We build handling equipment and sell it through dealers to workshops, stores and small warehouses. Their people still lift heavy crates by hand, and they ask for a battery-powered, walk-behind lifter with one upright mast.

1. It lifts and carries 80 kg, mostly crates 400 mm wide and 300 mm deep, pushed back against the upright. The load surface goes from 150 mm above the floor or lower to at least 1,250 mm.
2. A full lift with full load takes 20 s at most. It drives at 0.8 m/s or more, with one operator on foot.
3. It turns round in a 1.2 m aisle. It is at most 950 mm long, 600 mm wide and 1,900 mm high, handles included.
4. It works indoors on dry floors, and climbs and holds on 1 in 12 ramps fully laden.
5. It stands safely with full load at full height on floors that fall 1 in 30.
6. It weighs 65 kg at most, because two people load it into a van.
7. If power fails, the load stays up. One person can then bring it down and push the machine away.
8. If the load surface comes down on an obstacle, the drive adds no more than 150 N to the weight.
9. One charge covers 60 full lifts and 1 km of travel. It can't drive off while it is plugged in.
10. Dealers change batteries, electronics and wear parts at the customer's with hand tools. They also want to hang on other load carriers later, and to set loose stops against rolling loads.
11. We make 200 a year, at a middle price. We are a sheet-metal and machining shop; that number pays for no moulds or press tools, and two fitters do all the assembly.

**Design reasoning**

**What the load asks for**

80 kg is 785 N. I place its centre 235 mm ahead of the mast's face, 290 mm from the lift screw. A 300 mm crate against the carriage sits at about 205 mm, so this leaves some room. The tipping moment on the carriage is 785 × 0.29 = 228 N·m. Lifting takes about 880 N, with an estimated 9 kg of carriage and platform. On a 1 in 12 ramp the laden machine, 134 kg, needs 109 N to climb and about 26 N to roll, 135 N in all.

**Legs under the load**

A machine without legs could set its platform on the floor, but must balance the load. A crate 0.2 m ahead of a front axle under the mast makes 157 N·m. A 54 kg machine, centred some 50 mm behind that axle, gives back 26. The rest takes about 42 kg of ballast at the tail, or 96 kg in all against the 65 allowed. So two legs reach forward, and the platform comes down over them. Its top is then at 141 mm.

**Turning in the aisle and gripping the ramp**

Two driven wheels steer by their difference in speed. Rear driven wheels would sweep the front corners through a 1.49 m circle. With the wheels near the middle of the machine, the handle is the farthest point, about 500 mm from the turning centre: a 1.0 m circle.

Middle wheels between front and rear castors need suspension. Fixed ones would hang about 13 mm clear at the foot of a ramp (326 × 293 / 619 × 0.083). A plain spring gives the same wheel load full or empty; set for the laden ramp, some 440 N, it would carry most of the empty machine's 530 N and leave little on the castors. I therefore put each drive wheel and front castor on a rocker, pivoted 178 mm ahead of the wheel. The payload's centre is 8 mm from the pivots, so the wheels' load grows with it. They carry about a third of the weight: some 440 N laden, which needs a friction of 0.31 on the ramp. The rockers swing about 3.4 degrees each way; the ramp needs 3.2. A light spring shifts some load to the wheel for grip when empty.

Each wheel needs 135 × 0.0575 / 2 = 3.9 N·m on the ramp. A 90 W right-angle gear motor gives 4.5 rated and 11 peak, and 150 rpm on a 115 mm wheel is 0.9 m/s. Its spring brake has to hold 109 × 0.0575 / 2 = 3.1 N·m on the ramp. The rocker is milled from 34 mm 6061, which leaves 21 mm between the centres of two 6201 bearings.

**One stage, one screw**

Deck height, foot, cap, bearing blocks, buffers, a 239 mm carriage and 1,250 mm of stroke add up to 1,700 mm. That is under 1,900, so a second mast stage would bring only cost and play.

A strap hoist is cheap, but a broken strap drops the load unless a catch is added. A trapezoidal screw holds by itself, but loses more than half of the energy put into it. I take a 20 × 10 ball screw. It hangs from two angular contact bearings under the cap, so the load pulls it straight. The lower bearing floats 2.5 mm each way for tolerances and warmth.

A 250 W motor drives it 5 to 1 by toothed belt: 3,000 rpm gives 100 mm/s. The load takes 880 × 0.01 / (2π × 0.85 × 5) = 0.33 N·m of the motor's 0.8.

**Holding and letting go**

A ball screw runs back: the load puts 880 × 0.01 / 2π = 1.4 N·m on it. A brake on the motor could be smaller, but a broken belt would make it useless. A 4 N·m spring brake therefore sits on the screw itself. Without power, a 6 mm hexagon key through the cap winds the load down against it. Two knobs in the front panel pull the wheel brakes open.

A freewheel in the large pulley lets the motor run on when the platform lands on something. A friction ring, about 0.18 N·m, still helps the empty platform down. It can add 0.18 × 2π / 0.01 = 113 N.

**Mast and carriage**

The mast is one 6063 extrusion, 200 × 110 mm with 2.5 mm walls, tracks, guide rib and screw ports. Folded sheet with bolted tracks would need aligning on every machine. The extrusion needs a die of its own, its cost spread over 315 m a year. Acetal rollers of 40 mm, 200 mm apart in height, take 228 / 0.2 = 1.14 kN from the payload, or 570 N each. Side rollers run on the rear rib. At the foot, four rear M6 screws hold 228 / 0.101 = 2.3 kN between them.

Two 4 mm stainless cheeks come out through the mast's mouth. Each has two hook slots for other load carriers. Two 8 mm arms carry the platform; where they leave the cheeks, 71 N·m on a section 60 mm deep gives about 15 MPa, or 55 on the nearer arm if the load stands 150 mm off centre. The platform has two rows of holes for loose pegs.

**Sheet, bar and powder**

The chassis is 5052 sheet, mostly 3 mm with a 4 mm deck, cut by laser with tabs that locate it for welding. The same panels in 2 mm steel would weigh nearly twice as much. The bumper is steel, because it takes the knocks. Blocks are milled, pins turned and platform bars sawn. Console, holder and hand control are printed in PA12, which needs no mould.

**Power and leads**

Two 12 V, 7.2 Ah sealed batteries, the controller and the contactor sit under the hood. Key switch and emergency stop cut the drives and close all brakes. Sensor and console cables run in a duct behind the mast, away from the screw; wheel cables pass bushed holes in the chassis. Only the height sensor's wire moves with the carriage. The hand control hangs on a coiled cord. No two plugs on the board are alike.

**Building and servicing**

Rockers are built on the bench and go in from below. The mast is fitted out lying down, then bolted on as a column. Electronics, batteries, handle and platform follow, then the hood slides on and the hand control is hung up. Four screws and the cord's bushing free the hood again. The mast's rollers are harder to reach: they come out only with the whole carriage. Bearings, belt, wheels and castors are standard bought parts.

**Check against the brief**

1. Load and heights: 80 kg from 147 to 1,385 mm, where the switches stop the platform, against 150 and 1,250 asked: met by calculation, to be measured.
2. Lift time and speed: 0.9 m/s ahead against 0.8 asked: met by calculation. A lift takes 12.5 s plus slowing near the ends. Full speed over 1,130 mm takes 11.3 s, so the 20 s are met if the firmware runs the two slow stretches of 60 mm at 14 mm/s or more. Toward the operator I hold it to 0.3 m/s.
3. Aisle and size: met, with a 1.0 m circle and about 837 × 506 × 1,701 mm, against a 1.2 m aisle and 950 × 600 × 1,900 mm.
4. Ramp: drive torque met, with 3.9 N·m of 4.5 rated; grip and the brakes' hold to be tested.
5. Raised load: the common centre is about 1.15 m up and 108 mm behind the pivots, so the rear castors lift at about 5 degrees against 1.9 asked. Sideways it tips at about 8 degrees, or 4 with the load 150 mm off centre. Tipping is met by calculation, tilt test to follow. The strength of the deck under the mast isn't shown yet: an estimated 50 MPa is below yield, but fatigue beside the welds must be worked out before release, load test to follow.
6. Mass: 54 kg estimated, to be weighed.
7. Power failure: met by calculation, with a 4 N·m brake against 1.4; winding down by hand, and pushing with the gearboxes turning, to be tested.
8. Obstacle: 113 N, to be tested.
9. Charge: lifts take 60 × 12.5 s × 6.5 A = 1.35 Ah and travel about 0.9 Ah, of 7.2; standby to be tested. The charging lock depends on firmware still to be tested.
10. Batteries and electronics, behind four hood screws, and other carriers, on two hook slots in each cheek: met. For stops the 20 holes are there, but the pegs aren't in the model yet. Castors unscrew from below, drive wheels come out with their rockers, and the belt once its guard and the lift brake are off, all with hand tools. Changing the mast's rollers at the customer's: to be tested.
11. No moulds or press tools: met, but the mast needs an extrusion die, which the buyer has still to agree to. Price: not costed, nor is the die. Assembly by two fitters: hours to be worked out.

The weak spots are my own trade-offs. With its top at 135 mm, the lowered platform would leave 22 mm over the legs, less than the 25 mm that ISO 13854 gives for fingers. I therefore set it 6 mm higher on its arms. That leaves 28 mm over the legs, and the top at 141 mm, or 147 where the switch trips, of the 150 allowed. The buffers are polyurethane of 95 Shore A, with a modulus of about 40 MPa: a full load resting on the lower one presses it in by 880 / 177 / 40 × 15 = 1.9 mm, which leaves 26. A mast track 0.8 mm too wide lets the front edge, 447 mm ahead of the buffer, sink another 0.8 / 200 × 447 = 1.8 mm. That leaves only 24, so the platform must go up 1 mm more, which isn't in the model yet. The drive wheels stand 10 mm above the legs and would leave only 18, so the platform's rear corners are cut away there, at least 25 mm from the tyres even on a crest. Gap and height are to be measured. Castors of 50 mm need a run-up at sills. A raised load must stay off ramps, and travel above 100 mm of lift is held to 0.15 m/s. A ramp's 4.8 degrees are too near the tipping angles, so a tilt sensor on the controller's board blocks travel and lifting above that height, but not lowering. It trips at 3 degrees, between the floor's 1.9 and the 4 at which a load off centre tips; the trip point is to be tested. Alone, the 4 mm deck would see an estimated 100 MPa locally at the mast foot's front edge, and beside a weld 5052 yields at about 90 MPa or less. A second 4 mm plate therefore lies under the deck along each side of the foot, held by the foot's screws and welded to inner wall and bulkhead. Two equal plates share the bending, which leaves 100 / 2 = 50 MPa, to be tested. They are on the underside, as plates beneath the mast foot would lift the platform too.

The tests of gap, tilt sensor and deck hold up the release, because if one of these fails the lifter could trap fingers, tip over or lose the footing of its mast.

design.py (build123d, millimetres) builds the pieces and their assembly, and ends with product, the parts list, where each made piece names the folder of its shop programs. Its other words: bodies: what moves as one, the first standing still; joins: how the copies of a body hold; joints: a tree, each at 0 in the pose drawn; stops: copies that meet at the end of a range; couples: gears, screws, belts and cables; rolls: how it runs on the floor; springs: their two ends; cables: drawn only; order: each copy with the way it comes from, and how far; show: about six seconds of the product at work; along: threaded on before the wire is fixed; carries: the load of its use; yearly: how many are made in a year; spec: the ratings, loads, sizes and flows of such a product; drives: what moves each axis; tools: tool points with their payload; unit: two parts of one bought reducer or screw. Part 1 of 4:

FILE: design.py
"""Mobile lifter for 80 kg: a six-wheeled chassis with driven middle wheels on rockers, and a braked ball screw in a closed mast.

x runs forward from the rear corner of the side rails, y to the left, z up from the floor.
"""
import math
from functools import cache
from typing import NamedTuple

from build123d import *


UP, DOWN, AHEAD, BACK, LEFT, RIGHT = (0, 0, 1), (0, 0, -1), (1, 0, 0), (-1, 0, 0), (0, 1, 0), (0, -1, 0)
SIDES = (1, -1)  # left, right
ON_BASE = (Align.CENTER, Align.CENTER, Align.MIN)
PITCH = {3: 0.5, 4: 0.7, 5: 0.8, 6: 1, 8: 1.25}  # ISO coarse threads
CLEARANCE = {3: 3.4, 4: 4.5, 5: 5.5, 6: 6.6, 8: 9}
TAP_DRILL = {3: 2.5, 4: 3.3, 5: 4.2, 6: 5, 8: 6.8}
LEAD_IN = 0.5
SKIN_T = 1.5  # all thin aluminium sheet, bent at a radius of one thickness
PANEL_HOLE = 16.2  # for 16 mm panel switches and sockets


def both(points):
    """The points on the left, then their images on the right."""
    return [(p[0], side * p[1], *p[2:]) for side in SIDES for p in points]


def level(points, z):
    return [(x, y, z) for x, y in points]


def polar(radius, angles):
    return [(radius * math.cos(math.radians(a)), radius * math.sin(math.radians(a))) for a in angles]


# Chassis
HALF_WIDTH, NOSE, TAIL = 250, 732, -76
RAIL_LOW, RAIL_TOP = 20, 105
CHASSIS_T, CHASSIS_R, DECK_T = 3, 4, 4
DECK_LOW, RAIL_INSIDE = RAIL_TOP - DECK_T, HALF_WIDTH - CHASSIS_T
CORNER_ANGLE = 49  # of the cut-off rear corners
CORNER_LENGTH = -TAIL / math.cos(math.radians(CORNER_ANGLE))
RAIL_TAIL = 42  # how far a side rail runs round the corner
BAY_HALF = 104  # the bay between the legs
DECK_REAR, REAR_WALL_X = -72, -22
STAY_END, STAY_LOW, HALVING_Z = -73.5, 45, 72  # the inner walls cross the rear wall and back the bumper
BELT_WINDOW = (68, 307, 66)  # from x, to x, half width
SHELF_T, TAB_W, TAB_PLAY = 6, 20, 0.3  # the tabs' ends lie flush in the rails
SHELF_REACH = 34  # beyond the swivel axis
REAR_TAB_X, FRONT_TAB_X, RIB_X, RIB_TAB = 28, 694, 596, 16
TIE_W, TIE_GAP = 26, 5  # a tie closes each leg ahead of its castor's shelf
RIB_ARCH = (40, 88)  # width and top of the carrier's way through the leg rib
WHEEL_NOTCH = (102, 38)  # leaves the tyre less than a finger's room
CROSS_SLANT = 22  # the cross ribs carry the bulkhead on to the rails, behind the wheel carriers
CROSS_L = (RAIL_INSIDE - BAY_HALF - CHASSIS_T * (1 + math.sin(math.radians(CROSS_SLANT)))) / math.cos(math.radians(CROSS_SLANT))
RIB_PORT, WALL_PORT, DECK_PORT = (18, 80), (140, 78), (42, 68)  # ways of the wheel cables
PORT_D, PORT_BORE = 25, 19  # the bushings pass a finished lead's plugs, turned lengthwise
PORT_CABLES = ((4, 0, 8), (-4, 0, 5), (0, -7, 3))  # place in a port and diameter: a wheel's lead, its brake's release, the lift brake's lead
DOWEL, DOWEL_HOLE, DOWEL_DEEP = (4, 12), 4.1, 8  # ISO 2338 m6, pressed into one piece and sliding into the other


def corner(along, inset=0):
    """A point of the left rear corner, measured from the side rail's bend and in from its outside."""
    c, s = math.cos(math.radians(CORNER_ANGLE)), math.sin(math.radians(CORNER_ANGLE))
    return -along * c + inset * s, HALF_WIDTH - along * s - inset * c


def corner_at(x, inset=0):
    """Where the left rear corner, moved in by inset, crosses x."""
    return corner((corner(0, inset)[0] - x) / math.cos(math.radians(CORNER_ANGLE)), inset)


CORNER_TURN = math.tan(math.radians(CORNER_ANGLE / 2))  # the bend's corner moves ahead by this much for each mm of inset

# Castors of 50 mm
CASTOR_D, CASTOR_W, CASTOR_H, CASTOR_TRAIL = 50, 20, 70, 23
CASTOR_PLATE, CASTOR_PITCH, CASTOR_T = 60, 48, 2
CASTOR_Y, REAR_CASTOR_X, FRONT_CASTOR_X = 194, 38, 657
CASTOR_BOLTS = both([(-CASTOR_PITCH / 2, CASTOR_PITCH / 2), (CASTOR_PITCH / 2, CASTOR_PITCH / 2)])

# Wheel drives; z runs inward along the axle from the inside of the rail
WHEEL_X, WHEEL_D, WHEEL_W, TYRE_T = 364, 115, 30, 10
WHEEL_Z, WHEEL_GAP = WHEEL_D / 2, 3
HUB_SEAT = 11  # where the hub's bore starts
CARRIER_SCREW_X, CARRIER_SCREW_Z = (WHEEL_X - 69, WHEEL_X + 69), (31, 61, 91)  # in the rail: of the stop plate, of the pivot plate
CARRIER_Z, CARRIER_W = 36, 34  # the carrier is the same on both sides
B608, B6201, B6002, B7202 = (8, 22, 7), (12, 32, 10), (15, 32, 9), (15, 35, 11)  # ISO 15 ball bearings: bore, outside, width
GEARBOX, GEARBOX_W, GEARBOX_PITCH, GEARBOX_SPIGOT, GEARBOX_RECESS = 60, 60, 44, 3, 5.5
GEARBOX_Z = CARRIER_Z + CARRIER_W
WHEEL_BEARING_Z = (CARRIER_Z, GEARBOX_Z - GEARBOX_SPIGOT - B6201[2])  # the outer one floats; the inner one lies between a circlip and the gearbox
AXLE_SPACER_L = WHEEL_BEARING_Z[1] - WHEEL_BEARING_Z[0] - B6201[2]
RELEASE_LEVER = (125, 25, 12, 38)  # the housing of the brake's hand release: from the axle, length, height, reach from the motor's axis
GEAR_MOTOR_L, PLUG_L = 170, 28  # from the axle to the encoder's cap, and its plug
GEARBOX_BOLTS = both([(-GEARBOX_PITCH / 2, GEARBOX_PITCH / 2), (GEARBOX_PITCH / 2, GEARBOX_PITCH / 2)])
AXLE_D, AXLE_COLLAR, AXLE_START, AXLE_END = B6201[0], 17, HUB_SEAT + 0.5, GEARBOX_Z + GEARBOX_W
SLIP = 0.02  # off the shaft, where a hub slides on
KEY_W, KEY_L, KEY_DEEP = 4, 18, 2.5  # DIN 6885 A 4 x 4 x 18
AXLE_KEYS, AXLE_WASHER = (23, 98), (18, 4)

# Suspension, in x and height. Each carrier is a rocker, with the drive wheel behind its pivot and the front castor ahead of it. The frame stands on
# the rear castors and the two pivots, so all six wheels keep to the floor and the drive wheels carry about a third of the weight at any load
PIVOT, PIVOT_EYE, PIVOT_D, PIVOT_BODY = (542, 34), 26, 12, 16
PIVOT_BUSH = (14, 12, 20, 1)  # outside, length, flange and its thickness
PIVOT_CLIP = (11.5, 1.1, 1)  # DIN 471 for a shaft of 12: groove, its width, the clip's thickness
PIVOT_END, PIVOT_PLAY = RAIL_INSIDE - BAY_HALF - CHASSIS_T, 0.2
HANGER_T, HANGER_LOW, HANGER_TOP = 10, 22, 98  # pivot plate and stop plate
JAW_TOP, JAW_L, STOP_PLATE_W = 36, 68, 20  # the carrier's tail drops on to this jaw
TAIL_END, TAIL_LOW, TAIL_TOP, TAIL_R, TAIL_BUFFER_X = 292, 51, 72, 5, 310
BEAM_LOW, BEAM_TOP = PIVOT[1] - PIVOT_EYE / 2, PIVOT[1] + PIVOT_EYE / 2
NECK_X, NECK_W = FRONT_CASTOR_X - SHELF_REACH - 5, 25  # the carrier's neck rises at 45 degrees to this x, clear of the swivelling wheel
HEAD_LOW, HEAD_T, HEAD_END = CASTOR_H + SHELF_T, 12, FRONT_CASTOR_X + 26  # its head lies on the front shelf
HEEL_X = NECK_X - (HEAD_LOW - BEAM_LOW)
HEAD_BOLTS = [(-16, 0), (16, 0)]  # about the swivel axis
SPRING_X, SPRING_Y = 420, RAIL_INSIDE - CARRIER_Z - CARRIER_W / 2
SPRING_D, SPRING_WIRE, SPRING_COILS, SPRING_FREE = 24, 2, 8, 76  # 1.9 N/mm; it adds 37 N at the wheel, for the empty lifter's grip
SEAT_D, SEAT_T, SEAT_SPIGOT, SEAT_H = 26, 3, 18, 16
SPRING_FITTED = DECK_LOW - BEAM_TOP - 2 * SEAT_T


def swing(x, z, height):
    """Degrees that a carrier turns until its point at x and z stands at that height."""
    reach, rise = PIVOT[0] - x, z - PIVOT[1]
    return round(math.degrees(math.asin((height - PIVOT[1]) / math.hypot(reach, rise)) - math.atan2(rise, reach)), 2)


# Bumper and skirt
BUMPER_T, BUMPER_LOW, BUMPER_FLANGE, BUMPER_FLANGE_HALF = 2, 40, 24, 150
BUMPER_HEM = 16  # the lower flange
BUMPER_WING = CORNER_LENGTH - RAIL_TAIL - 0.5
BUMPER_BOLTS = [(-65, y) for y in (-120, 0, 120)]
GUARD_MARGIN, GUARD_T, GUARD_RIB, GUARD_RIBS = 3, 1.5, (5, 2), 6
SKIRT_X, SKIRT_HALF, SKIRT_WING, SKIRT_TOP = -56, 158, 85, 145

# Mast; its own x is measured from the screw
HEIGHT, CAP_T, FOOT_T = 1700, 6, 12
MAST_X, MAST_DEPTH, MAST_WIDTH, MAST_WALL = 260, 110, 200, 2.5
MAST_REAR, MAST_FRONT = MAST_X - MAST_DEPTH / 2, MAST_X + MAST_DEPTH / 2
MAST_LOW, MAST_TOP = RAIL_TOP + FOOT_T, HEIGHT - CAP_T
MAST_LINE = (2, 0.5)  # the groove down each side
MAST_MOUTH, TRACK_T, TRACK_W, TRACK_EDGE = 108, 4, 41.6, 62  # the rollers run free at the 0.8 that EN 755-9 allows the track
TRACK_FRONT = MAST_DEPTH / 2 - TRACK_T
GUIDE_RIB_T, GUIDE_RIB_H = 8, 23  # the side rollers run on both flanks of this rib
LAND_Y, LAND_W, LAND_T = 63, 8, 8  # the rear wall is thicker where it is tapped and dowelled
MAST_DOWELS = both([((LAND_T - MAST_DEPTH) / 2, LAND_Y)])
PORT_BOSS, PORT_SLIT, PORT_THREAD = 11, 3, 24  # screw ports
PORTS = both([(46, 91), (-46, 91), (-46, 42)])
DUCT_HALF, DUCT_DEEP, DUCT_LOW = 80, 45, 350
DUCT_X = MAST_REAR - DUCT_DEEP - SKIN_T  # the rear cover's outside
DUCT_BOLTS = [(-LAND_Y, 1594), (0, 1250), (LAND_Y, 360), (-LAND_Y, 360)]  # y, z
STRIP, STRIP_X, STRIP_BOLT_Y, STRIP_ACCESS = (20, 80, 2), 44, 14, 9  # a rectangular tube closes the mast between the cheeks
SWITCH_SIZE, SWITCH_X, SWITCH_PITCH = (18, 30, 10), 254, 12
SWITCH_Z = (342, 1168, 1310, 1678)  # bottom, two that check the height sensor, top
SWITCH_HOLES = both([(-SWITCH_PITCH / 2, SWITCH_PITCH / 2), (SWITCH_PITCH / 2, SWITCH_PITCH / 2)])
SWITCH_HELD_BY = ((0, 1), (0, 3), (0, 1), (0, 1))  # two of the four holes
SWITCH_LEAD = 6  # the end switches trip so far before the buffers are met
SWITCH_PORT_Y, SWITCH_PORT_Z, SWITCH_PORT_D = -52, (390, 1130, 1272, 1635), 12  # passes a lead's plug; the bushings are slit
MAST_PORTS = [*[(SWITCH_PORT_Y, z) for z in SWITCH_PORT_Z], (-SWITCH_PORT_Y, SWITCH_PORT_Z[0])]  # y, z; the last is the height sensor's
SENSOR, SENSOR_AT, SENSOR_PITCH, SENSOR_OUTLET = (40, 56, 36), (242, 290), 28, (20, 8)  # draw-wire sensor on the left wall: x, z
WIRE_Y = MAST_WIDTH / 2 - MAST_WALL - SENSOR_OUTLET[0]
FOOT_REAR = 60
FOOT_BOLTS, FOOT_DOWELS = both([(72, 88), (180, 88), (280, 86)]), both([(130, 88)])
COUNTERBORE = (11, 6.5)  # for M6 cap screws
BLOCK_REAR, BLOCK_HALF = -24, 35  # both bearing blocks
BLOCK_BOLTS, BLOCK_DOWELS = both([(-15, 26), (35, 26)]), both([(10, 26)])
FOOT_BLOCK_H, TOP_BLOCK_H, TOP_LIP, FOOT_SEAT = 18, 40, 4, 7
FOOT_FLOAT = 2.5  # each way, for foot bearing, belt and brake hub: the lengths of mast and screw stray, and the mast grows more as it warms
FOOT_BEARING_Z = MAST_LOW - FOOT_SEAT + FOOT_FLOAT
TOP_BLOCK_Z = MAST_TOP - TOP_BLOCK_H
LIP_BORE = 27  # clears the inner rings
RING_BORE, RING_H = 29, TOP_BLOCK_H - TOP_LIP - 2 * B7202[2]
BUFFER_D, BUFFER_H, BUFFER_R, BUFFER_X = 15, 15, 1.5, 31
WINDING_KEY, WINDING_HOLE = 6, 12  # without power, a hexagon key through the cap winds the load down against the closed brake
STRIP_BOLT_Z = (MAST_LOW + FOOT_BLOCK_H / 2, TOP_BLOCK_Z + TOP_BLOCK_H / 2)
BELT_GUARD = (-17, 311, 100)  # from x, to x, half width
BELT_GUARD_BOLTS = both([(42, 90), (240, 75)])

# Lift drive
STROKE, LIFT_SPEED, PAYLOAD, LOAD_CENTRE = 1250, 100, 80, 235
SCREW_D, SCREW_LEAD, SCREW_END_D = 20, 10, 12
NUT_D, NUT_FLANGE, NUT_FLANGE_T, NUT_FLATS = 36, 58, 10, 44  # DIN 69051 flanged nut
NUT_BOLTS = polar(47 / 2, (45, 90, 135, 225, 270, 315))
NUT_BORE, NUT_PAD = 38, (37, 60, 2)  # the carriage lies on a rubber pad, and the nut floats 0.8 each way on its pins
NUT_PIN = (5, NUT_FLANGE_T + NUT_PAD[2], 4, 8, 9, 4)  # a shoulder screw: diameter and length of shoulder, thread and head
BELT_PITCH, BELT_W, BELT_TEETH = 3, 15, 158  # HTD 3M
BELT_BACK, BELT_LAND = 0.8, 0.38  # outside and inside the pitch line
BELT_TOOTH = [(0.35, 1.1), (0.65, 0.9), (0.85, 0.55), (1.05, 0)]  # half a tooth: along the belt, depth
SMALL_TEETH, LARGE_TEETH = 18, 90
SMALL_R, LARGE_R = (n * BELT_PITCH / (2 * math.pi) for n in (SMALL_TEETH, LARGE_TEETH))
BELT_SPARE = BELT_PITCH * BELT_TEETH - math.pi * (SMALL_R + LARGE_R)
BELT_SPAN = (BELT_SPARE + math.sqrt(BELT_SPARE**2 - 8 * (LARGE_R - SMALL_R) ** 2)) / 4
BELT_SLANT = math.asin((LARGE_R - SMALL_R) / BELT_SPAN)
BELT_RUN = BELT_SPAN * math.cos(BELT_SLANT)
PULLEY_Z, PULLEY_HUB, PULLEY_FLANGE, PULLEY_FACE = 74, 8, 1, 17
BELT_Z = PULLEY_Z + PULLEY_HUB + PULLEY_FLANGE + PULLEY_FACE / 2
LARGE_FACE = BELT_W + 2 * FOOT_FLOAT  # the large pulley has no flanges
LARGE_Z = BELT_Z - LARGE_FACE / 2
FREEWHEEL, FREEWHEEL_KEYS = (12, 32, 10), ((KEY_W, 8), (2, 10))  # size of a CSK 12 PP; its inner and outer key
FREEWHEEL_Z, FREEWHEEL_KEY_DEEP = BELT_Z - FREEWHEEL[2] / 2, 0.6
SLEEVE_Z, SLEEVE_D, SLEEVE_BORE = FREEWHEEL_Z + FREEWHEEL[2], 19, B6002[0] + 0.1  # between the freewheel and the foot bearing
CIRCLIP_T, GROOVE_D, GROOVE_W = 1.2, 33.7, 1.3  # DIN 472 for a bore of 32
MOTOR_X, MOTOR_D, MOTOR_L, MOTOR_SHAFT, MOTOR_FLAT, MOTOR_PILOT = MAST_X - BELT_SPAN, 80, 135, 8, 0.5, 25
MOTOR_BOLTS, MOTOR_SLIDE = polar(32, (45, 135, 225, 315)), 5
BELT_CAM, CAM_THROW = (24, 4), 3  # an eccentric pushes the motor back to tighten the belt, and is locked there
CAM_X = MOTOR_X + (MOTOR_D + BELT_CAM[0]) / 2

# The brake sits on the screw itself, so belt, pulleys and freewheel hold nothing at rest
BRAKE_D, BRAKE_L, BRAKE_BORE, BRAKE_FLANGE, BRAKE_DISC, BRAKE_HUB, BRAKE_KEY = 87, 42.3, 31, 6, (60, 6), (24, 18), (KEY_W, 14)
BRAKE_BOLTS, BRAKE_GAP = polar(72 / 2, (0, 120, 240)), 0.2
BRAKE_POST, BRAKE_POSTS, BRAKE_PLATE_T, BRAKE_PLATE_BORE = 30, both([(-25, 54), (32, 44)]), 6, 48
BRAKE_Z = RAIL_TOP - BRAKE_POST - BRAKE_PLATE_T
BRAKE_HUB_Z = BRAKE_Z - BRAKE_HUB[1]
# A wave washer presses a friction ring on the large pulley. Its 0.18 N m helps the empty platform down, and slips if that lands on something
DRAG_RING, WAVE_WASHER, WAVE_FITTED, DRAG_FLANGE_T = (35, 44, 1.5), (35, 43, 0.4), 2.5, 2
DRAG_Z = LARGE_Z - DRAG_RING[2] - WAVE_FITTED

# Carriage
CHEEK_T, CHEEK_INSIDE = 4, 46
CHEEK_OUTSIDE = CHEEK_INSIDE + CHEEK_T
CHEEK_FRONT, CHEEK_TOP, CHEEK_CHIN = 368, 430, 210
CHEEK_LOW, CHEEK_SHOULDER, CHEEK_TONGUE = 143, 395, 104
HOOK_Z, HOOK_ROOT, HOOK_W, HOOK_MOUTH, HOOK_DEEP = (404, 339), 345, 11, 18, 36
CARRIAGE_REAR, CARRIAGE_FRONT = -30, 40  # from the screw
GUIDE_BLOCK_Z, GUIDE_BLOCK_H, GUIDE_BORE = MAST_LOW + FOOT_BLOCK_H + BUFFER_H, 30, 26
NUT_BLOCK_H = 50
NUT_BLOCK_Z = TOP_BLOCK_Z - BUFFER_H - STROKE - NUT_BLOCK_H
ROLLER_D, ROLLER_W, ROLLER_LIP, ROLLER_SPAN = 40, 16, 2, 200
LOWER_ROLLER = (TRACK_FRONT - TRACK_W + ROLLER_D / 2, GUIDE_BLOCK_Z + GUIDE_BLOCK_H / 2)  # the load presses it back
UPPER_ROLLER = (TRACK_FRONT - ROLLER_D / 2, LOWER_ROLLER[1] + ROLLER_SPAN)  # and this one ahead
SPACER_D, SPACER_NECK, SPACER_L, SPACER_BORE = 22, 17, 16, 12.1  # between cheek and bearing
ROLLER_WASHER = (8.4, 21, 4)  # DIN 7349
SIDE_ROLLER_D, SIDE_ROLLER_W, SIDE_ROLLER_GAP, SIDE_ROLLER_PLAY = 30, 14, 0.5, 0.25  # from its block, from the rib
SIDE_ROLLER_Y = (GUIDE_RIB_T + SIDE_ROLLER_D) / 2 + SIDE_ROLLER_PLAY
SHOULDER = (8, 10, 6, 11, 13, 5.5)  # ISO 7379 shoulder screw
SIDE_BEARING_Z = SHOULDER[1] - B608[2]
CHEEK_BOLT_X = -22
NUT_BLOCK_BOLT_Z = (NUT_BLOCK_Z + 12, NUT_BLOCK_Z + NUT_BLOCK_H - 12)
FLAG_T, FLAG_STEP, FLAG_END, FLAG_Y = 2, 250, 262, -85
FLAG_Z = (SWITCH_Z[0] - SWITCH_LEAD, SWITCH_Z[-1] - STROKE + SWITCH_LEAD)
ANCHOR_W, ANCHOR_EYE = 24, 3.2  # the height sensor's wire clips into it

# Platform
PLATFORM_REAR, PLATFORM_FRONT, PLATFORM_R = 351, 738, 10
PLATFORM_LOW, PLATE_T, MAT_T = 133, 6, 2  # a finger's room over the legs, even with the buffer pressed in
PLATFORM_TOP = PLATFORM_LOW + PLATE_T + MAT_T
WHEEL_CUT = (425, 190)  # the rear corners are cut away to here, a finger's room from the drive wheels even on a crest
PEG_ROWS, PEG_PITCH, PEG_COUNT, PEG_D = (466, 622), 50, 10, 6
PEGS = [(x, (k - (PEG_COUNT - 1) / 2) * PEG_PITCH) for x in PEG_ROWS for k in range(PEG_COUNT)]
ARM_T, ARM_REAR, ARM_LUG_X, ARM_LUG_TOP = 8, MAST_FRONT + 4, 370, 190
ARM_LOW, ARM_TIP = 71, (720, 111)
ARM_BOLTS = [(335, 116), (335, 179), (355, 153), (355, 179)]
BAR_T = 10  # flat bars under the plate: x, width, length, screws about its middle. They end well inside the bay, clear of the legs
TIE_BAR = (495, 50, 2 * CHEEK_OUTSIDE, [(-17, 0), (17, 0)])
CROSS_BAR = (544, 40, 130, both([(0, 32)]))
FRONT_BAR = (692, 30, 130, both([(0, 32)]))
PLATE_BOLTS = [(bar[0] + x, y) for bar in (TIE_BAR, CROSS_BAR, FRONT_BAR) for x, y in bar[3]]  # the mat covers all but the first two
MAT_BOLTS = both([(534, 161), (554, 161), (692, 118)])

# Hood: corners of its inside on the left
HOOD_FRONT, HOOD_TOP, HOOD_FLANGE = 195, 378, 20
HOOD_PEAK = (60, 124, HOOD_TOP - SKIN_T)
HOOD_CREASE = (*corner_at(TAIL + SKIN_T, SKIN_T), 299)
HOOD_HEEL = (*HOOD_CREASE[:2], 131)
HOOD_SHOULDER = (SKIN_T * CORNER_TURN, HALF_WIDTH - SKIN_T, 246)
HOOD_FOOT = (*HOOD_SHOULDER[:2], RAIL_TOP + SKIN_T)
HOOD_LUG, HOOD_LUG_Z, HOOD_LUG_HOLES = (20, 110, 3), 180, [(11, -40), (11, 40)]  # welded in behind the front panel
HOOD_BOLTS = [(side * (HOOD_FOOT[1] - y), HOOD_LUG_Z + z) for side in SIDES for y, z in HOOD_LUG_HOLES]  # y, z
PANEL_X, PANEL_TAB = HOOD_FRONT - 2, (160, 222)  # the front panel
PANEL_BOLTS = both([(PANEL_X - 12, 172), (PANEL_X - 12, 210)])
CHARGE_SOCKET = (190, 190)  # y, z
RELEASE_AT, RELEASE_DEEP = (150, 230), 40  # a knob on each side pulls its wheel's brake open, to push the lifter by hand
CLIP_AT, CLIP_REACH, CLIP_T = (130, 270), 10.5, 1.2  # the P-clip that holds the coiled cord

# Electrics under the hood
BATTERY, BATTERY_X, BATTERY_TABS = (65, 151, 94), -10, (22, 14)  # 12 V 7.2 Ah
BATTERY_Z = RAIL_TOP + SKIN_T
BATTERY_TAB, TERMINAL, TERMINAL_GRIP = (0.8, 6.3, 8), (4.5, 9.5, 21), 0.04  # a tab to DIN 46244, and the insulated receptacle that covers it and grips it with its curls
TRAY_SIDE, STRAP_W, STRAP_T, STRAP_POST = 20, 25, 8, 100  # the strap is a flat bar of insulating laminate on two posts, which also stop the batteries' ends
STRAP_Z, STRAP_BOLT_Y = BATTERY_Z + STRAP_POST, BATTERY[1] + 7
STRAP_PAD, STRAP_PAD_Y = (STRAP_W, 70, 8), 105  # foam on each battery, squeezed by a quarter
STRAP_HALF = STRAP_BOLT_Y + 10
STRAP_BOLTS = both([(BATTERY_X, STRAP_BOLT_Y)])
BOARD, BOARD_AT, BOARD_STAND = (140, 120, 1.6), (30, 108), 8
BOARD_HOLES = [(x, y) for x in (5, BOARD[0] / 2, BOARD[0] - 5) for y in (5, BOARD[1] - 5)]
BOARD_BOLTS = [(BOARD_AT[0] + x, BOARD_AT[1] + y) for x, y in BOARD_HOLES]
BOARD_PLUGS = {"battery": (18, 8), "lift motor": (50, 8), "left motor": (88, 8), "right motor": (118, 8),
               "left wheel": (19, 113), "right wheel": (40, 113), "lift brake": (58, 113), "console": (87, 113), "hand control": (114, 113), "contactor": (6, 95),
               "bottom switch": (134, 77), "top switch": (134, 88), "lower check switch": (134, 100), "upper check switch": (119, 100), "height": (119, 88), "release": (119, 75.5),
               "charger": (134, 56)}
CONTACTOR_AT, CONTACTOR, CONTACTOR_EAR = (135, -165), (40, 40, 45), 27
FUSE_AT, FUSE_Z, FUSE, FUSE_EAR = (BATTERY_X, 0), STRAP_Z + STRAP_T, (24, 50, 22), 32  # the main fuse sits on the strap, in the link between the batteries
LEAD_FUSES, LEAD_FUSE, LEAD_FUSE_EAR = ((96, -135), (96, -195)), (16, 26, 20), 19  # of the charging lead and of the stop circuit
ELECTRIC_BOLTS = [(x, y + side * ear) for (x, y), ear in ((CONTACTOR_AT, CONTACTOR_EAR), *[(at, LEAD_FUSE_EAR) for at in LEAD_FUSES]) for side in SIDES]

# Handle: the corners of the left half's centre line
HANDLE_D, HANDLE_WALL, HANDLE_R, HANDLE_X = 22, 1.5, 44, 144
HANDLE_HIGH, HANDLE_LOW = 1206, 617
HANDLE_PATH = [(HANDLE_X, 0, HANDLE_HIGH), (HANDLE_X, 122, HANDLE_HIGH), (-22, 178, 1133), (-93, 187, 754), (HANDLE_X, 87, HANDLE_LOW), (HANDLE_X, 0, HANDLE_LOW)]
LUG_D, LUG_Y, LUG_START = 14, 27, HANDLE_X + 6
LUGS = [(side * LUG_Y, z) for side in SIDES for z in (HANDLE_HIGH, HANDLE_LOW)]

# Console; its origin lies on the rear cover, in the middle of its lower edge
CONSOLE_Z, CONSOLE_H, CONSOLE_DEEP, CONSOLE_TOP = 1037, 107, 41, 17
CONSOLE_WALL, CONSOLE_SIDE = 3, 4  # the sides take the blow on the stop button
WINDOW, DISPLAY = (124, 74), (132, 80, 5)
CONSOLE_BAR, CONSOLE_BAR_L, CONSOLE_BAR_Y, CONSOLE_SCREW_Y = 12, 80, 16, 32  # two bars stay on the cover, and the console comes off them
CONSOLE_BAR_Z = (CONSOLE_WALL + CONSOLE_BAR / 2, CONSOLE_H - CONSOLE_WALL - CONSOLE_BAR / 2)
CONSOLE_BOLTS = [(side * CONSOLE_BAR_Y, z) for z in CONSOLE_BAR_Z for side in SIDES]
CONSOLE_ENDS = ((0, UP), (CONSOLE_H, DOWN))  # where its screws go in, and which way
CONSOLE_SWITCH = (-16, 20)  # x, z of the stop button on the right and the key switch on the left
CONSOLE_PORT_Z = CONSOLE_Z + 45
BOSS_D, PILOT_D, PILOT_DEEP = 8, 2.7, 10  # for 3.5 mm tapping screws

# Hand control; x to the right, y up, z toward the operator
PENDANT, PENDANT_R, PENDANT_WALL, LID_T, PENDANT_Z = (60, 122, 26), 6, 2.5, 5, 918
STICK_Y, STICK_D, BUTTON_Y = 31, 22, -39
# The enabling switch lies sunk in the back, under the fingers: neither a table nor a knock presses it, and the holder covers it
ENABLE_Y, ENABLE_WELL, ENABLE_SUNK = -4, 30, 9
ELBOW_Y, ELBOW_Z, ELBOW_REACH, ELBOW_DROP = 45, 15, 16, 20
PENDANT_BOLTS = [(0, 55), (-22, -53), (22, -53)]
HOLDER_T, HOLDER_WALL, HOLDER_PLAY, HOLDER_TOP, HOLDER_WING, HOLDER_LIP = 4, 3, 0.5, 27, (76, -23), (5, 32)
HOLDER_BOLTS, HOLDER_FLARE = (-45, 12), (8, 3)  # the lips' lead-in: length, rise
CATCH_AT, TONGUE, CATCH_BITE, CATCH_SLOPE = (-32, 13), (29, 10), 0.7, 30  # y, z; a tongue in each cheek holds the hand control with 9 N in all
COIL_AT, COIL_R, COIL_PITCH, CORD_D = (135, -52), 15, 14.5, 5
COILS = ((897, 18), (591, 9))  # top and turns, above and below the handle's cross tube
CORD_PORT_D, CORD_SLOT = 8, 5.5  # with its bushing pushed out, the cord leaves the hood by the slot

# Machine screws go in with medium thread locker, but for those of the covers and those that have a lock nut.
SCREWS = {
    "Castor screw": ("ISO7380", 6, 8), "Carrier screw": ("ISO7380", 5, 12), "Gearbox screw": ("ISO4762", 5, 65), "Axle screw": ("ISO7380", 4, 12),
    "Shelf screw": ("ISO10642", 6, 16), "Pivot screw": ("ISO7380", 6, 16), "Seat screw": ("ISO7380", 5, 20), "Console bar screw": ("ISO7380", 4, 8), "Clip screw": ("ISO7380", 4, 12),
    "Mast screw": ("ISO4762", 6, 25), "Foot screw": ("ISO4762", 8, 20), "Foot block screw": ("ISO4762", 6, 30), "Cap screw": ("ISO10642", 6, 20),
    "Switch screw": ("ISO7380", 3, 8), "Strip screw": ("ISO7380", 4, 10), "Cover screw": ("ISO7380", 4, 8), "Belt guard screw": ("ISO7380", 4, 8),
    "Motor screw": ("ISO4762", 5, 20), "Cam screw": ("ISO7380", 5, 12), "Brake screw": ("ISO4762", 4, 50), "Brake plate screw": ("ISO7380", 6, 12), "Pulley set screw": ("ISO4026", 4, 6),
    "Cheek screw": ("ISO4762", 6, 16), "Roller screw": ("ISO7380", 8, 16), "Mat screw": ("ISO10642", 5, 8),
    "Arm screw": ("ISO7380", 8, 25), "Plate screw": ("ISO10642", 6, 16), "Bumper screw": ("ISO7380", 4, 8), "Hood screw": ("ISO7380", 4, 8),
    "Panel screw": ("ISO7380", 4, 6), "Strap screw": ("ISO7380", 5, 16), "Fuse screw": ("ISO7380", 4, 12), "Board screw": ("ISO7380", 3, 6), "Electrics screw": ("ISO7380", 4, 8),
    "Handle screw": ("ISO7380", 8, 16), "Holder screw": ("ISO10642", 4, 12), "Console screw": ("ISO10642", 3, 10), "Hand control screw": ("TAPPING", 3.5, 9.5),
}


# ---------------------------------------------------------------- features that many pieces share

class Drilling(NamedTuple):
    at: tuple
    along: tuple
    d: float
    depth: float
    thread: int = 0
    thread_depth: float = 0
    countersink: float = 0
    point: float = 0


def drilled(points, along, d, depth, point=0):
    """A blind hole ends in its drill's point, of so many degrees."""
    return [Drilling(p, along, d, depth, point=point) for p in points]


def tapped(points, along, size, depth, through=False):
    """A blind hole is drilled three pitches deeper than its thread."""
    return [Drilling(p, along, TAP_DRILL[size], depth if through else depth + 3 * PITCH[size], size, depth) for p in points]


def countersunk(points, along, size, depth):
    """For ISO 10642 heads."""
    return [Drilling(p, along, CLEARANCE[size], depth, countersink=2.24 * size) for p in points]


def drill(holes):
    """Takes the holes out of the part that is being built."""
    tools = []
    for hole in holes:
        mouth = Plane(hole.at, z_dir=hole.along)
        if hole.depth > hole.thread_depth:
            tools.append(Solid.make_cylinder(hole.d / 2, hole.depth, mouth))
        if hole.thread:
            tools.append(Solid.make_cylinder(hole.thread / 2, hole.thread_depth, mouth))
        if hole.point:
            tools.append(Solid.make_cone(hole.d / 2, 0, hole.d / 2 / math.tan(math.radians(hole.point / 2)), mouth.offset(hole.depth)))
        if hole.countersink:
            tools.append(Solid.make_cone(hole.countersink / 2, hole.d / 2, (hole.countersink - hole.d) / 2, mouth))
    add(tools, mode=Mode.SUBTRACT)


def outline(corners):
    """A face through corners (x, y), or (x, y, radius) where they are rounded."""
    face = Face(Wire.make_polygon([c[:2] for c in corners]))
    if face.normal_at().Z < 0:
        face = Face(Wire.make_polygon([c[:2] for c in reversed(corners)]))
    for x, y, radius in (c for c in corners if len(c) == 3):
        face = face.fillet_2d(radius, [face.vertices().sort_by_distance((x, y, 0))[0]])
    return face


def symmetric(corners):
    """The whole outline from its left half."""
    return [*corners, *[(c[0], -c[1], *c[2:]) for c in reversed(corners)]]


def turned(profile):
    """A solid of revolution about z through corners (radius, z)."""
    return Solid.revolve(Plane.XZ * outline(profile), 360, Axis.Z)


def ring(bore, outside, low, high):
    with BuildPart() as part:
        add(turned([(bore / 2, low), (outside / 2, low), (outside / 2, high), (bore / 2, high)]))
    return part.part


def set_back(facet, point, inward):
    """The part of a facet that lies inward of a line through point."""
    kept = []
    for a, b in zip(facet, facet[1:] + facet[:1]):
        da, db = (a - point).dot(inward), (b - point).dot(inward)
        if da > -1e-6:
            kept.append(a)
        if da * db < 0 and min(abs(da), abs(db)) > 1e-6:
            kept.append(a + (b - a) * (da / (da - db)))
    return kept


def folded(facets, thickness, radius, toward):
    """Bent sheet from its flat facets, drawn to sharp corners on one of its two surfaces.

    The metal lies toward that side of the first facet. Each further facet starts with the edge on which it hangs.
    """
    facets = [[Vector(p) for p in facet] for facet in facets]
    middles = [sum(facet, Vector()) / len(facet) for facet in facets]
    first = Face(Wire.make_polygon(facets[0])).normal_at()
    normals, bends = [first if first.dot(Vector(toward)) > 0 else -first], []
    for child, (a, b) in enumerate([facet[:2] for facet in facets[1:]], 1):
        parent = next(k for k in range(child) if [abs((p - middles[k]).dot(normals[k])) < 1e-4 for p in (a, b, middles[child])] == [True, True, False])
        edge = (b - a).normalized()
        inward = [(middles[k] - a - edge * (middles[k] - a).dot(edge)).normalized() for k in (parent, child)]
        angle, axis = (-inward[0]).get_angle(inward[1]), inward[1].cross(inward[0]).normalized()
        normals.append(normals[parent].rotate(Axis((0, 0, 0), axis), angle))
        reach = radius + thickness if inward[1].dot(normals[parent]) > 0 else -radius
        starts = [a + way * abs(reach) * math.tan(math.radians(angle / 2)) for way in inward]
        for k, start, way in zip((parent, child), starts, inward):
            facets[k] = set_back(facets[k], start, way)
        bends.append((parent, child, starts, inward, Axis(starts[0] + normals[parent] * reach, axis), angle))
    solids = [Solid.extrude(Face(Wire.make_polygon(facet)), normal * thickness) for facet, normal in zip(facets, normals)]
    for parent, child, starts, inward, axis, angle in bends:
        spans = [[(p - start).dot(axis.direction) for p in facets[k] if abs((p - start).dot(way)) < 1e-4] for k, start, way in zip((parent, child), starts, inward)]
        a, b = (starts[0] + axis.direction * s for s in (max(map(min, spans)), min(map(max, spans))))
        across = normals[parent] * thickness
        solids.append(Solid.revolve(Face(Wire.make_polygon([a, b, b + across, a + across])), angle, axis))
    return solids[0].fuse(*solids[1:], tol=1e-5).clean()


def wall(a, b, low, high):
    """An upright facet from a to b in plan."""
    return [(*a, low), (*a, high), (*b, high), (*b, low)]


def across(a, b, half):
    """A facet across the product from a to b, each (x, z)."""
    return [(a[0], -half, a[1]), (a[0], half, a[1]), (b[0], half, b[1]), (b[0], -half, b[1])]


def other_side(part):
    with BuildPart() as image:
        mirror(part, about=Plane.XZ)
    return image.part


# ---------------------------------------------------------------- chassis

DECK_HOLES = [
    *tapped(level(BOARD_BOLTS, RAIL_TOP), DOWN, 3, DECK_T, True),
    *tapped(level(BUMPER_BOLTS + PANEL_BOLTS + ELECTRIC_BOLTS + BELT_GUARD_BOLTS, RAIL_TOP), DOWN, 4, DECK_T, True),
    *tapped(level(both([(SPRING_X, SPRING_Y)]) + STRAP_BOLTS, RAIL_TOP), DOWN, 5, DECK_T, True), *drilled(level(FOOT_DOWELS, RAIL_TOP), DOWN, DOWEL_HOLE, DECK_T),
]


def make_chassis_deck():
    length, width = WHEEL_NOTCH
    notch = [(WHEEL_X - length / 2, RAIL_INSIDE), (WHEEL_X - length / 2, RAIL_INSIDE - width, 3), (WHEEL_X + length / 2, RAIL_INSIDE - width, 3), (WHEEL_X + length / 2, RAIL_INSIDE)]
    with BuildPart() as deck:
        with BuildSketch(Plane.XY.offset(DECK_LOW)):
            add(outline(symmetric([(*corner_at(DECK_REAR, CHASSIS_T), 3), (CHASSIS_T * CORNER_TURN, RAIL_INSIDE, CHASSIS_R), *notch,
                                   (NOSE - CHASSIS_T, RAIL_INSIDE, CHASSIS_R), (NOSE - CHASSIS_T, BAY_HALF), (MAST_FRONT, BAY_HALF, 2)])))
            add(outline(symmetric([(x, BELT_WINDOW[2], 20) for x in BELT_WINDOW[:2]])), mode=Mode.SUBTRACT)
            for points, d in ((FOOT_BOLTS, CLEARANCE[8]), (both([DECK_PORT]), PORT_D)):
                with Locations(points):
                    Circle(d / 2, mode=Mode.SUBTRACT)
        extrude(amount=DECK_T)
        drill(DECK_HOLES)
    return deck.part


def tab_slots():
    """For the tabs of the rear shelves and the leg ties, in x and z."""
    with BuildSketch() as slots:
        with Locations([(x, CASTOR_H + SHELF_T / 2) for x in (REAR_TAB_X, FRONT_TAB_X)]):
            Rectangle(TAB_W + TAB_PLAY, SHELF_T + TAB_PLAY)
    return slots.sketch


@cache
def make_left_rail():
    bend, nose = (0, HALF_WIDTH), (NOSE, HALF_WIDTH)
    facets = [wall(a, b, RAIL_LOW, RAIL_TOP) for a, b in ((bend, nose), (bend, corner(RAIL_TAIL)), (nose, (NOSE, BAY_HALF)))]
    with BuildPart() as rail:
        add(folded(facets, CHASSIS_T, CHASSIS_R, RIGHT))
        with BuildSketch(Plane.XZ.offset(-HALF_WIDTH)):
            add(tab_slots())
            with Locations((RIB_X, DECK_LOW - RIB_TAB / 2)):
                Rectangle(CHASSIS_T + TAB_PLAY, RIB_TAB + TAB_PLAY)
            with Locations([(x, z) for x in CARRIER_SCREW_X for z in CARRIER_SCREW_Z]):
                Circle(CLEARANCE[5] / 2)
        extrude(amount=CHASSIS_T, mode=Mode.SUBTRACT)
    return rail.part


def make_right_rail():
    return other_side(make_left_rail())


def make_inner_wall():  # y is the height
    stay, start, end = REAR_WALL_X - TAB_PLAY / 2, REAR_WALL_X + CHASSIS_T + TAB_PLAY / 2, NOSE - CHASSIS_T
    with BuildPart() as inner:
        with BuildSketch():
            add(outline([(start, RAIL_LOW), (end, RAIL_LOW), (end, DECK_LOW), (STAY_END, DECK_LOW), (STAY_END, STAY_LOW), (stay, STAY_LOW), (stay, HALVING_Z), (start, HALVING_Z)]))
            add(tab_slots(), mode=Mode.SUBTRACT)
            for point, d in ((WALL_PORT, PORT_D), (PIVOT, CLEARANCE[6])):
                with Locations(point):
                    Circle(d / 2, mode=Mode.SUBTRACT)
        extrude(amount=CHASSIS_T)
    return inner.part


def make_rear_wall():  # y is the height
    with BuildPart() as rear:
        with BuildSketch():
            with Locations((0, DECK_LOW)):
                Rectangle(2 * corner_at(REAR_WALL_X, CHASSIS_T)[1], DECK_LOW - RAIL_LOW, align=(Align.CENTER, Align.MAX))
                with GridLocations(2 * BAY_HALF + CHASSIS_T, 0, 2, 1):
                    Rectangle(CHASSIS_T + TAB_PLAY, DECK_LOW - HALVING_Z, align=(Align.CENTER, Align.MAX), mode=Mode.SUBTRACT)
        extrude(amount=CHASSIS_T)
    return rear.part


def make_bulkhead():
    with BuildPart() as bulkhead:
        Box(2 * BAY_HALF, DECK_LOW - RAIL_LOW, CHASSIS_T, align=(Align.CENTER, Align.MIN, Align.MIN))
    return bulkhead.part


def make_deck_doubler():  # under the deck along the mast foot's side; the foot's screws go through it, and the belt guard's standoff passes it
    front = MAST_FRONT - CHASSIS_T
    with BuildPart() as doubler:
        with BuildSketch():
            add(outline([(FOOT_REAR, BELT_WINDOW[2]), (front, BELT_WINDOW[2]), (front, BAY_HALF), (FOOT_REAR, BAY_HALF)]))
            for points, d in ((FOOT_BOLTS[:3], CLEARANCE[8]), (FOOT_DOWELS[:1], CLEARANCE[5]), (BELT_GUARD_BOLTS[1:2], 10)):
                with Locations(points):
                    Circle(d / 2, mode=Mode.SUBTRACT)
        extrude(amount=DECK_T)
    return doubler.part


def make_cross_rib():  # x runs outward from the inner wall, y is the height
    with BuildPart() as rib:
        with BuildSketch():
            with Locations((0, RAIL_LOW)):
                Rectangle(CROSS_L, DECK_LOW - RAIL_LOW, align=Align.MIN)
            with Locations(RIB_PORT):
                Circle(PORT_D / 2, mode=Mode.SUBTRACT)
        extrude(amount=CHASSIS_T)
    return rib.part


def make_leg_rib():  # x runs outward from the inner wall, y is the height; its tab goes through the rail
    width = RAIL_INSIDE - BAY_HALF - CHASSIS_T
    with BuildPart() as rib:
        with BuildSketch():
            with Locations((0, DECK_LOW)):
                Rectangle(width, DECK_LOW - RAIL_LOW, align=(Align.MIN, Align.MAX))
                Rectangle(width + CHASSIS_T, RIB_TAB, align=(Align.MIN, Align.MAX))
            with Locations((SPRING_Y - BAY_HALF - CHASSIS_T, 0)):
                RectangleRounded(*RIB_ARCH, 4, align=(Align.CENTER, Align.MIN), mode=Mode.SUBTRACT)
        extrude(amount=CHASSIS_T)
    return rib.part


SHELF_HOLES = tapped(level(CASTOR_BOLTS, SHELF_T), DOWN, 6, SHELF_T, True)
FRONT_SHELF_HOLES = SHELF_HOLES + countersunk(level(HEAD_BOLTS, 0), UP, 6, SHELF_T)


def across_leg(rear, front, tab):
    """About a swivel axis; a tab at each end goes through the rail and the inner wall."""
    inner, outer = BAY_HALF + CHASSIS_T - CASTOR_Y, RAIL_INSIDE - CASTOR_Y
    with BuildSketch() as face:
        with Locations((rear, inner)):
            Rectangle(front - rear, outer - inner, align=Align.MIN)
        with Locations((tab, (inner + outer) / 2)):
            Rectangle(TAB_W, outer - inner + 2 * CHASSIS_T)
    return face.sketch


def make_rear_shelf():
    with BuildPart() as shelf:
        extrude(across_leg(-SHELF_REACH, SHELF_REACH, REAR_TAB_X - REAR_CASTOR_X), SHELF_T)
        drill(SHELF_HOLES)
    return shelf.part


def make_front_shelf():  # under the carrier's head
    with BuildPart() as shelf:
        with BuildSketch():
            RectangleRounded(2 * SHELF_REACH, 2 * SHELF_REACH, 6)
        extrude(amount=SHELF_T)
        drill(FRONT_SHELF_HOLES)
    return shelf.part


def make_leg_tie():
    room, tab = SHELF_REACH + TIE_GAP, FRONT_TAB_X - FRONT_CASTOR_X
    with BuildPart() as tie:
        with BuildSketch():
            add(across_leg(tab - TAB_W / 2 - SHELF_T, room + TIE_W, tab))
            RectangleRounded(2 * room, 2 * room, 6, mode=Mode.SUBTRACT)
        extrude(amount=SHELF_T)
    return tie.part


def make_bumper():
    top, heel, tip = RAIL_TOP + BUMPER_T, corner(CORNER_LENGTH), corner(CORNER_LENGTH - BUMPER_WING)
    wings = [[(heel[0], s * heel[1], BUMPER_LOW), (heel[0], s * heel[1], RAIL_TOP), (tip[0], s * tip[1], RAIL_TOP), (tip[0], s * tip[1], RAIL_LOW)] for s in SIDES]
    flanges = [across((TAIL, z), (TAIL + width, z), BUMPER_FLANGE_HALF) for z, width in ((top, BUMPER_FLANGE), (BUMPER_LOW, BUMPER_HEM))]
    facets = [across((TAIL, BUMPER_LOW), (TAIL, top), heel[1]), *flanges, *wings]
    with BuildPart() as bumper:
        add(folded(facets, BUMPER_T, BUMPER_T, AHEAD))
        drill(drilled(level(BUMPER_BOLTS, top), DOWN, CLEARANCE[4], BUMPER_T))
    return bumper.part


@cache
def make_left_corner_guard():  # x runs along the bumper's wing from its heel, z is the height
    start, end = GUARD_MARGIN, BUMPER_WING - GUARD_MARGIN
    low = [BUMPER_LOW + GUARD_MARGIN - (BUMPER_LOW - RAIL_LOW) * x / BUMPER_WING for x in (start, end)]
    face = outline([(start, low[0]), (end, low[1]), (end, RAIL_TOP - 1), (start, RAIL_TOP - 1)])
    with BuildPart() as guard:
        with BuildSketch(Plane.XZ):
            add(face)
        extrude(amount=-GUARD_T)
        with BuildSketch(Plane.XZ.offset(-GUARD_T)):
            with Locations((BUMPER_WING / 2, 0)), GridLocations((end - start) / GUARD_RIBS, 0, GUARD_RIBS, 1):
                Rectangle(GUARD_RIB[0], 2 * RAIL_TOP)
            add(face, mode=Mode.INTERSECT)
        extrude(amount=-GUARD_RIB[1])
    return guard.part


def make_right_corner_guard():
    return other_side(make_left_corner_guard())


def make_skirt():  # screens the air gap under the hood's rear edge
    low = RAIL_TOP + BUMPER_T
    run, rise = polar(SKIRT_WING, [CORNER_ANGLE])[0]
    wings = [wall((SKIRT_X, s * SKIRT_HALF), (SKIRT_X + run, s * (SKIRT_HALF + rise)), low, SKIRT_TOP) for s in SIDES]
    facets = [across((SKIRT_X, low), (SKIRT_X, SKIRT_TOP), SKIRT_HALF), across((SKIRT_X, low), (TAIL + BUMPER_T, low), BUMPER_FLANGE_HALF), *wings]
    with BuildPart() as skirt:
        add(folded(facets, SKIN_T, SKIN_T, BACK))
        drill(drilled(level(BUMPER_BOLTS, low), UP, CLEARANCE[4], SKIN_T))
    return skirt.part


def make_belt_guard():
    with BuildPart() as guard:
        with BuildSketch():
            add(outline(symmetric([(x, BELT_GUARD[2], 8) for x in BELT_GUARD[:2]])))
            with Locations(BELT_GUARD_BOLTS):
                Circle(CLEARANCE[4] / 2, mode=Mode.SUBTRACT)
            with Locations((MAST_X, 0)):  # the brake hangs through it, and its lead rises behind
                Circle(BRAKE_D / 2 + 2, mode=Mode.SUBTRACT)
                with Locations((-BRAKE_D / 2, 0)):
                    SlotCenterToCenter(20, 10, mode=Mode.SUBTRACT)
        extrude(amount=SKIN_T)
    return guard.part


# ---------------------------------------------------------------- wheel drives

def bearing_seat(d, mouth, floor, end, lip=LIP_BORE):
    """The room of a bore with a lead-in at its mouth and a shoulder at its floor, open on to end."""
    lead = math.copysign(LEAD_IN, floor - mouth)
    return turned([(0, mouth), (d / 2 + LEAD_IN, mouth), (d / 2, mouth + lead), (d / 2, floor), (lip / 2, floor), (lip / 2, end), (0, end)])

def through_bore(d, length):
    """The room of a bore with a lead-in at each end."""
    return turned([(0, 0), (d / 2 + LEAD_IN, 0), (d / 2, LEAD_IN), (d / 2, length - LEAD_IN), (d / 2 + LEAD_IN, length), (0, length)])


def circlip_groove(low):
    return Solid.make_cylinder(GROOVE_D / 2, GROOVE_W, Plane.XY.offset(low))


def chamfered(d, low, high):
    """The outside of a round with a lead-in at each end."""
    return [(d / 2 - LEAD_IN, low), (d / 2, low + LEAD_IN), (d / 2, high - LEAD_IN), (d / 2 - LEAD_IN, high)]


CARRIER_GROOVES = (GEARBOX_SPIGOT + B6201[2], CARRIER_W - GEARBOX_SPIGOT - B6201[2] - GROOVE_W)  # each face has its groove and its screw holes, for left or right
CARRIER_GEARBOX_HOLES = [tapped([(WHEEL_X + x, WHEEL_Z + y, z) for x, y in GEARBOX_BOLTS], way, 5, 12) for z, way in ((0, UP), (CARRIER_W, DOWN))]
CARRIER_TOP_HOLES = tapped([(TAIL_BUFFER_X, TAIL_TOP, CARRIER_W / 2)], RIGHT, 4, 12) + tapped([(SPRING_X, BEAM_TOP, CARRIER_W / 2)], RIGHT, 5, 8)
CARRIER_HEAD_HOLES = tapped([(FRONT_CASTOR_X + x, HEAD_LOW + HEAD_T, CARRIER_W / 2) for x, _ in HEAD_BOLTS], RIGHT, 6, HEAD_T, True)
CARRIER_EYE = Drilling((*PIVOT, CARRIER_W), DOWN, PIVOT_BUSH[0], CARRIER_W)


def carrier_face():
    rear, front, top, crown, inside = WHEEL_X - GEARBOX / 2, WHEEL_X + GEARBOX / 2, WHEEL_Z + GEARBOX / 2, HEAD_LOW + HEAD_T, 10
    head = [(HEEL_X, BEAM_LOW, inside), (NECK_X, HEAD_LOW, inside), (HEAD_END, HEAD_LOW, 1), (HEAD_END, crown, 3),
            (NECK_X - NECK_W + HEAD_T, crown, inside), (HEEL_X - NECK_W + PIVOT_EYE, BEAM_TOP, 2 * inside)]
    with BuildSketch() as face:
        add(outline([(TAIL_END, TAIL_LOW, TAIL_R), (rear, TAIL_LOW, inside), (rear, BEAM_LOW, 6), *head, (front, BEAM_TOP, inside),
                     (front, top, 6), (rear, top, 5), (rear, TAIL_TOP, inside), (TAIL_END, TAIL_TOP, 2)]))
    return face.sketch


def make_wheel_carrier():  # y is the height
    with BuildPart() as carrier:
        extrude(carrier_face(), CARRIER_W)
        with Locations((WHEEL_X, WHEEL_Z)):
            add([through_bore(B6201[1], CARRIER_W), *map(circlip_groove, CARRIER_GROOVES)], mode=Mode.SUBTRACT)
        with Locations(PIVOT):
            add(through_bore(CARRIER_EYE.d, CARRIER_W), mode=Mode.SUBTRACT)
        drill(CARRIER_GEARBOX_HOLES[0] + CARRIER_GEARBOX_HOLES[1] + CARRIER_TOP_HOLES + CARRIER_HEAD_HOLES)
    return carrier.part


PIVOT_PLATE_HOLES = tapped([(CARRIER_SCREW_X[1], z, HANGER_T) for z in CARRIER_SCREW_Z], DOWN, 5, HANGER_T, True)
PIVOT_PLATE_EYE = drilled([(*PIVOT, HANGER_T)], DOWN, PIVOT_D, HANGER_T)
STOP_PLATE_HOLES = tapped([(0, z, HANGER_T / 2) for z in CARRIER_SCREW_Z], AHEAD, 5, 11)


def make_pivot_plate():  # y is the height; the post over the pin bears on the deck, so the screws carry no weight
    rear, front = CARRIER_SCREW_X[1] - 7, PIVOT[0] + PIVOT_EYE / 2
    post = [(front, DECK_LOW, 1), (front - PIVOT_EYE, DECK_LOW, 1), (front - PIVOT_EYE, BEAM_TOP, 20)]
    with BuildPart() as plate:
        extrude(outline([(rear, HANGER_LOW, 3), (front, HANGER_LOW, 6), *post, (rear + 20, BEAM_TOP, 20), (rear + 20, HANGER_TOP, 6), (rear, HANGER_TOP, 3)]), HANGER_T)
        drill(PIVOT_PLATE_HOLES + PIVOT_PLATE_EYE)
    return plate.part


def make_stop_plate():  # x runs inward from the rail, y is the height
    with BuildPart() as plate:
        extrude(outline([(0, HANGER_LOW), (JAW_L, HANGER_LOW, 3), (JAW_L, JAW_TOP, 3), (STOP_PLATE_W, JAW_TOP, 6), (STOP_PLATE_W, HANGER_TOP, 3), (0, HANGER_TOP)]), HANGER_T)
        drill(STOP_PLATE_HOLES)
    return plate.part


PIVOT_START, PIVOT_SHOULDER = 1, GEARBOX_Z + PIVOT_BUSH[3]
PIVOT_GROOVE_Z = CARRIER_Z - PIVOT_BUSH[3] - PIVOT_PLAY - PIVOT_CLIP[1]
PIVOT_PROFILE = [*chamfered(PIVOT_D - 2 * SLIP, PIVOT_START, 0)[:2], (PIVOT_D / 2 - SLIP, PIVOT_SHOULDER), (PIVOT_BODY / 2, PIVOT_SHOULDER), *chamfered(PIVOT_BODY, 0, PIVOT_END)[2:]]
PIVOT_HOLE = tapped([(0, 0, PIVOT_END)], DOWN, 6, 15)


def make_pivot_pin():  # screwed to the inner wall, it slides in the pivot plate
    with BuildPart() as pin:
        add(turned([(0, PIVOT_START), *PIVOT_PROFILE, (0, PIVOT_END)]))
        add(ring(PIVOT_CLIP[0], PIVOT_BODY, PIVOT_GROOVE_Z, PIVOT_GROOVE_Z + PIVOT_CLIP[1]), mode=Mode.SUBTRACT)
        drill(PIVOT_HOLE)
    return pin.part


SEAT_PROFILE = [(SEAT_D / 2, 0), (SEAT_D / 2, SEAT_T), (SEAT_SPIGOT / 2, SEAT_T), (SEAT_SPIGOT / 2, SEAT_H - 3), (SEAT_SPIGOT / 2 - 2, SEAT_H)]


def make_spring_seat():
    with BuildPart() as seat:
        add(turned([(CLEARANCE[5] / 2, 0), *SEAT_PROFILE, (CLEARANCE[5] / 2, SEAT_H)]))
    return seat.part


def make_wheel_spring():
    with BuildPart() as spring:
        Cylinder(SPRING_D / 2, SPRING_FITTED, align=ON_BASE)
        Hole(SPRING_D / 2 - SPRING_WIRE, SPRING_FITTED)
    return spring.part


AXLE_SPACER_PROFILE = chamfered(AXLE_COLLAR, 0, AXLE_SPACER_L)


def make_axle_spacer():  # between the inner rings
    with BuildPart() as spacer:
        add(turned([(SPACER_BORE / 2, 0), *AXLE_SPACER_PROFILE, (SPACER_BORE / 2, AXLE_SPACER_L)]))
    return spacer.part


def keyway(radius, z, length=KEY_L):
    """The room of a key on the +x side of a shaft."""
    with BuildPart() as room:
        with BuildSketch(Plane.YZ.offset(radius - KEY_DEEP)):
            with Locations((0, z)):
                SlotOverall(length, KEY_W, rotation=90)
        extrude(amount=KEY_W)
    return room.part


SEAT_R = (AXLE_D - SLIP) / 2
JOURNAL_END = GEARBOX_Z - GEARBOX_SPIGOT - 1
AXLE_PROFILE = [(SEAT_R - LEAD_IN, AXLE_START), (SEAT_R, AXLE_START + LEAD_IN), (SEAT_R, WHEEL_GAP + WHEEL_W), (AXLE_COLLAR / 2, WHEEL_GAP + WHEEL_W),
                (AXLE_COLLAR / 2, CARRIER_Z), (AXLE_D / 2, CARRIER_Z), (AXLE_D / 2, JOURNAL_END), (SEAT_R, JOURNAL_END + LEAD_IN),
                (SEAT_R, AXLE_END - LEAD_IN), (SEAT_R - LEAD_IN, AXLE_END)]
AXLE_HOLES = tapped([(0, 0, AXLE_START)], UP, 4, 11) + tapped([(0, 0, AXLE_END)], DOWN, 4, 11)


def make_wheel_axle():
    with BuildPart() as axle:
        add(turned([(0, AXLE_START), *AXLE_PROFILE, (0, AXLE_END)]))
        add([keyway(AXLE_D / 2, z) for z in AXLE_KEYS], mode=Mode.SUBTRACT)
        drill(AXLE_HOLES)
    return axle.part


def make_axle_washer():
    with BuildPart() as washer:
        Cylinder(AXLE_WASHER[0] / 2, AXLE_WASHER[1], align=ON_BASE)
        Hole(CLEARANCE[4] / 2, AXLE_WASHER[1])
    return washer.part


# ---------------------------------------------------------------- mast

MAST_L = MAST_TOP - MAST_LOW
SWITCH_BOLTS = [(SWITCH_X + SWITCH_HOLES[k][0], z + SWITCH_HOLES[k][1]) for z, pair in zip(SWITCH_Z, SWITCH_HELD_BY) for k in pair]
SENSOR_BOLTS = [(SENSOR_AT[0] + side * SENSOR_PITCH / 2, SENSOR_AT[1]) for side in SIDES]


def on_rear_wall(points):
    return [(-MAST_DEPTH / 2, y, z - MAST_LOW) for y, z in points]


MAST_HOLES = [
    *tapped(level(PORTS, 0), UP, 6, PORT_THREAD), *tapped(level(PORTS, MAST_L), DOWN, 6, PORT_THREAD),
    *drilled(on_rear_wall(LUGS), AHEAD, CLEARANCE[8], MAST_WALL),
    *drilled(level(MAST_DOWELS, 0), UP, DOWEL_HOLE, DOWEL_DEEP, 118), *drilled(level(MAST_DOWELS, MAST_L), DOWN, DOWEL_HOLE, DOWEL_DEEP, 118),
    *tapped(on_rear_wall(p for p in DUCT_BOLTS if p[0]), AHEAD, 4, LAND_T, True), *tapped(on_rear_wall(p for p in DUCT_BOLTS if not p[0]), AHEAD, 4, LAND_T),
    *drilled(on_rear_wall(MAST_PORTS), AHEAD, SWITCH_PORT_D, MAST_WALL),
    *drilled([(x - MAST_X, -MAST_WIDTH / 2, z - MAST_LOW) for x, z in SWITCH_BOLTS], LEFT, CLEARANCE[3], MAST_WALL),
    *drilled([(x - MAST_X, MAST_WIDTH / 2, z - MAST_LOW) for x, z in SENSOR_BOLTS], RIGHT, CLEARANCE[3], MAST_WALL),
]
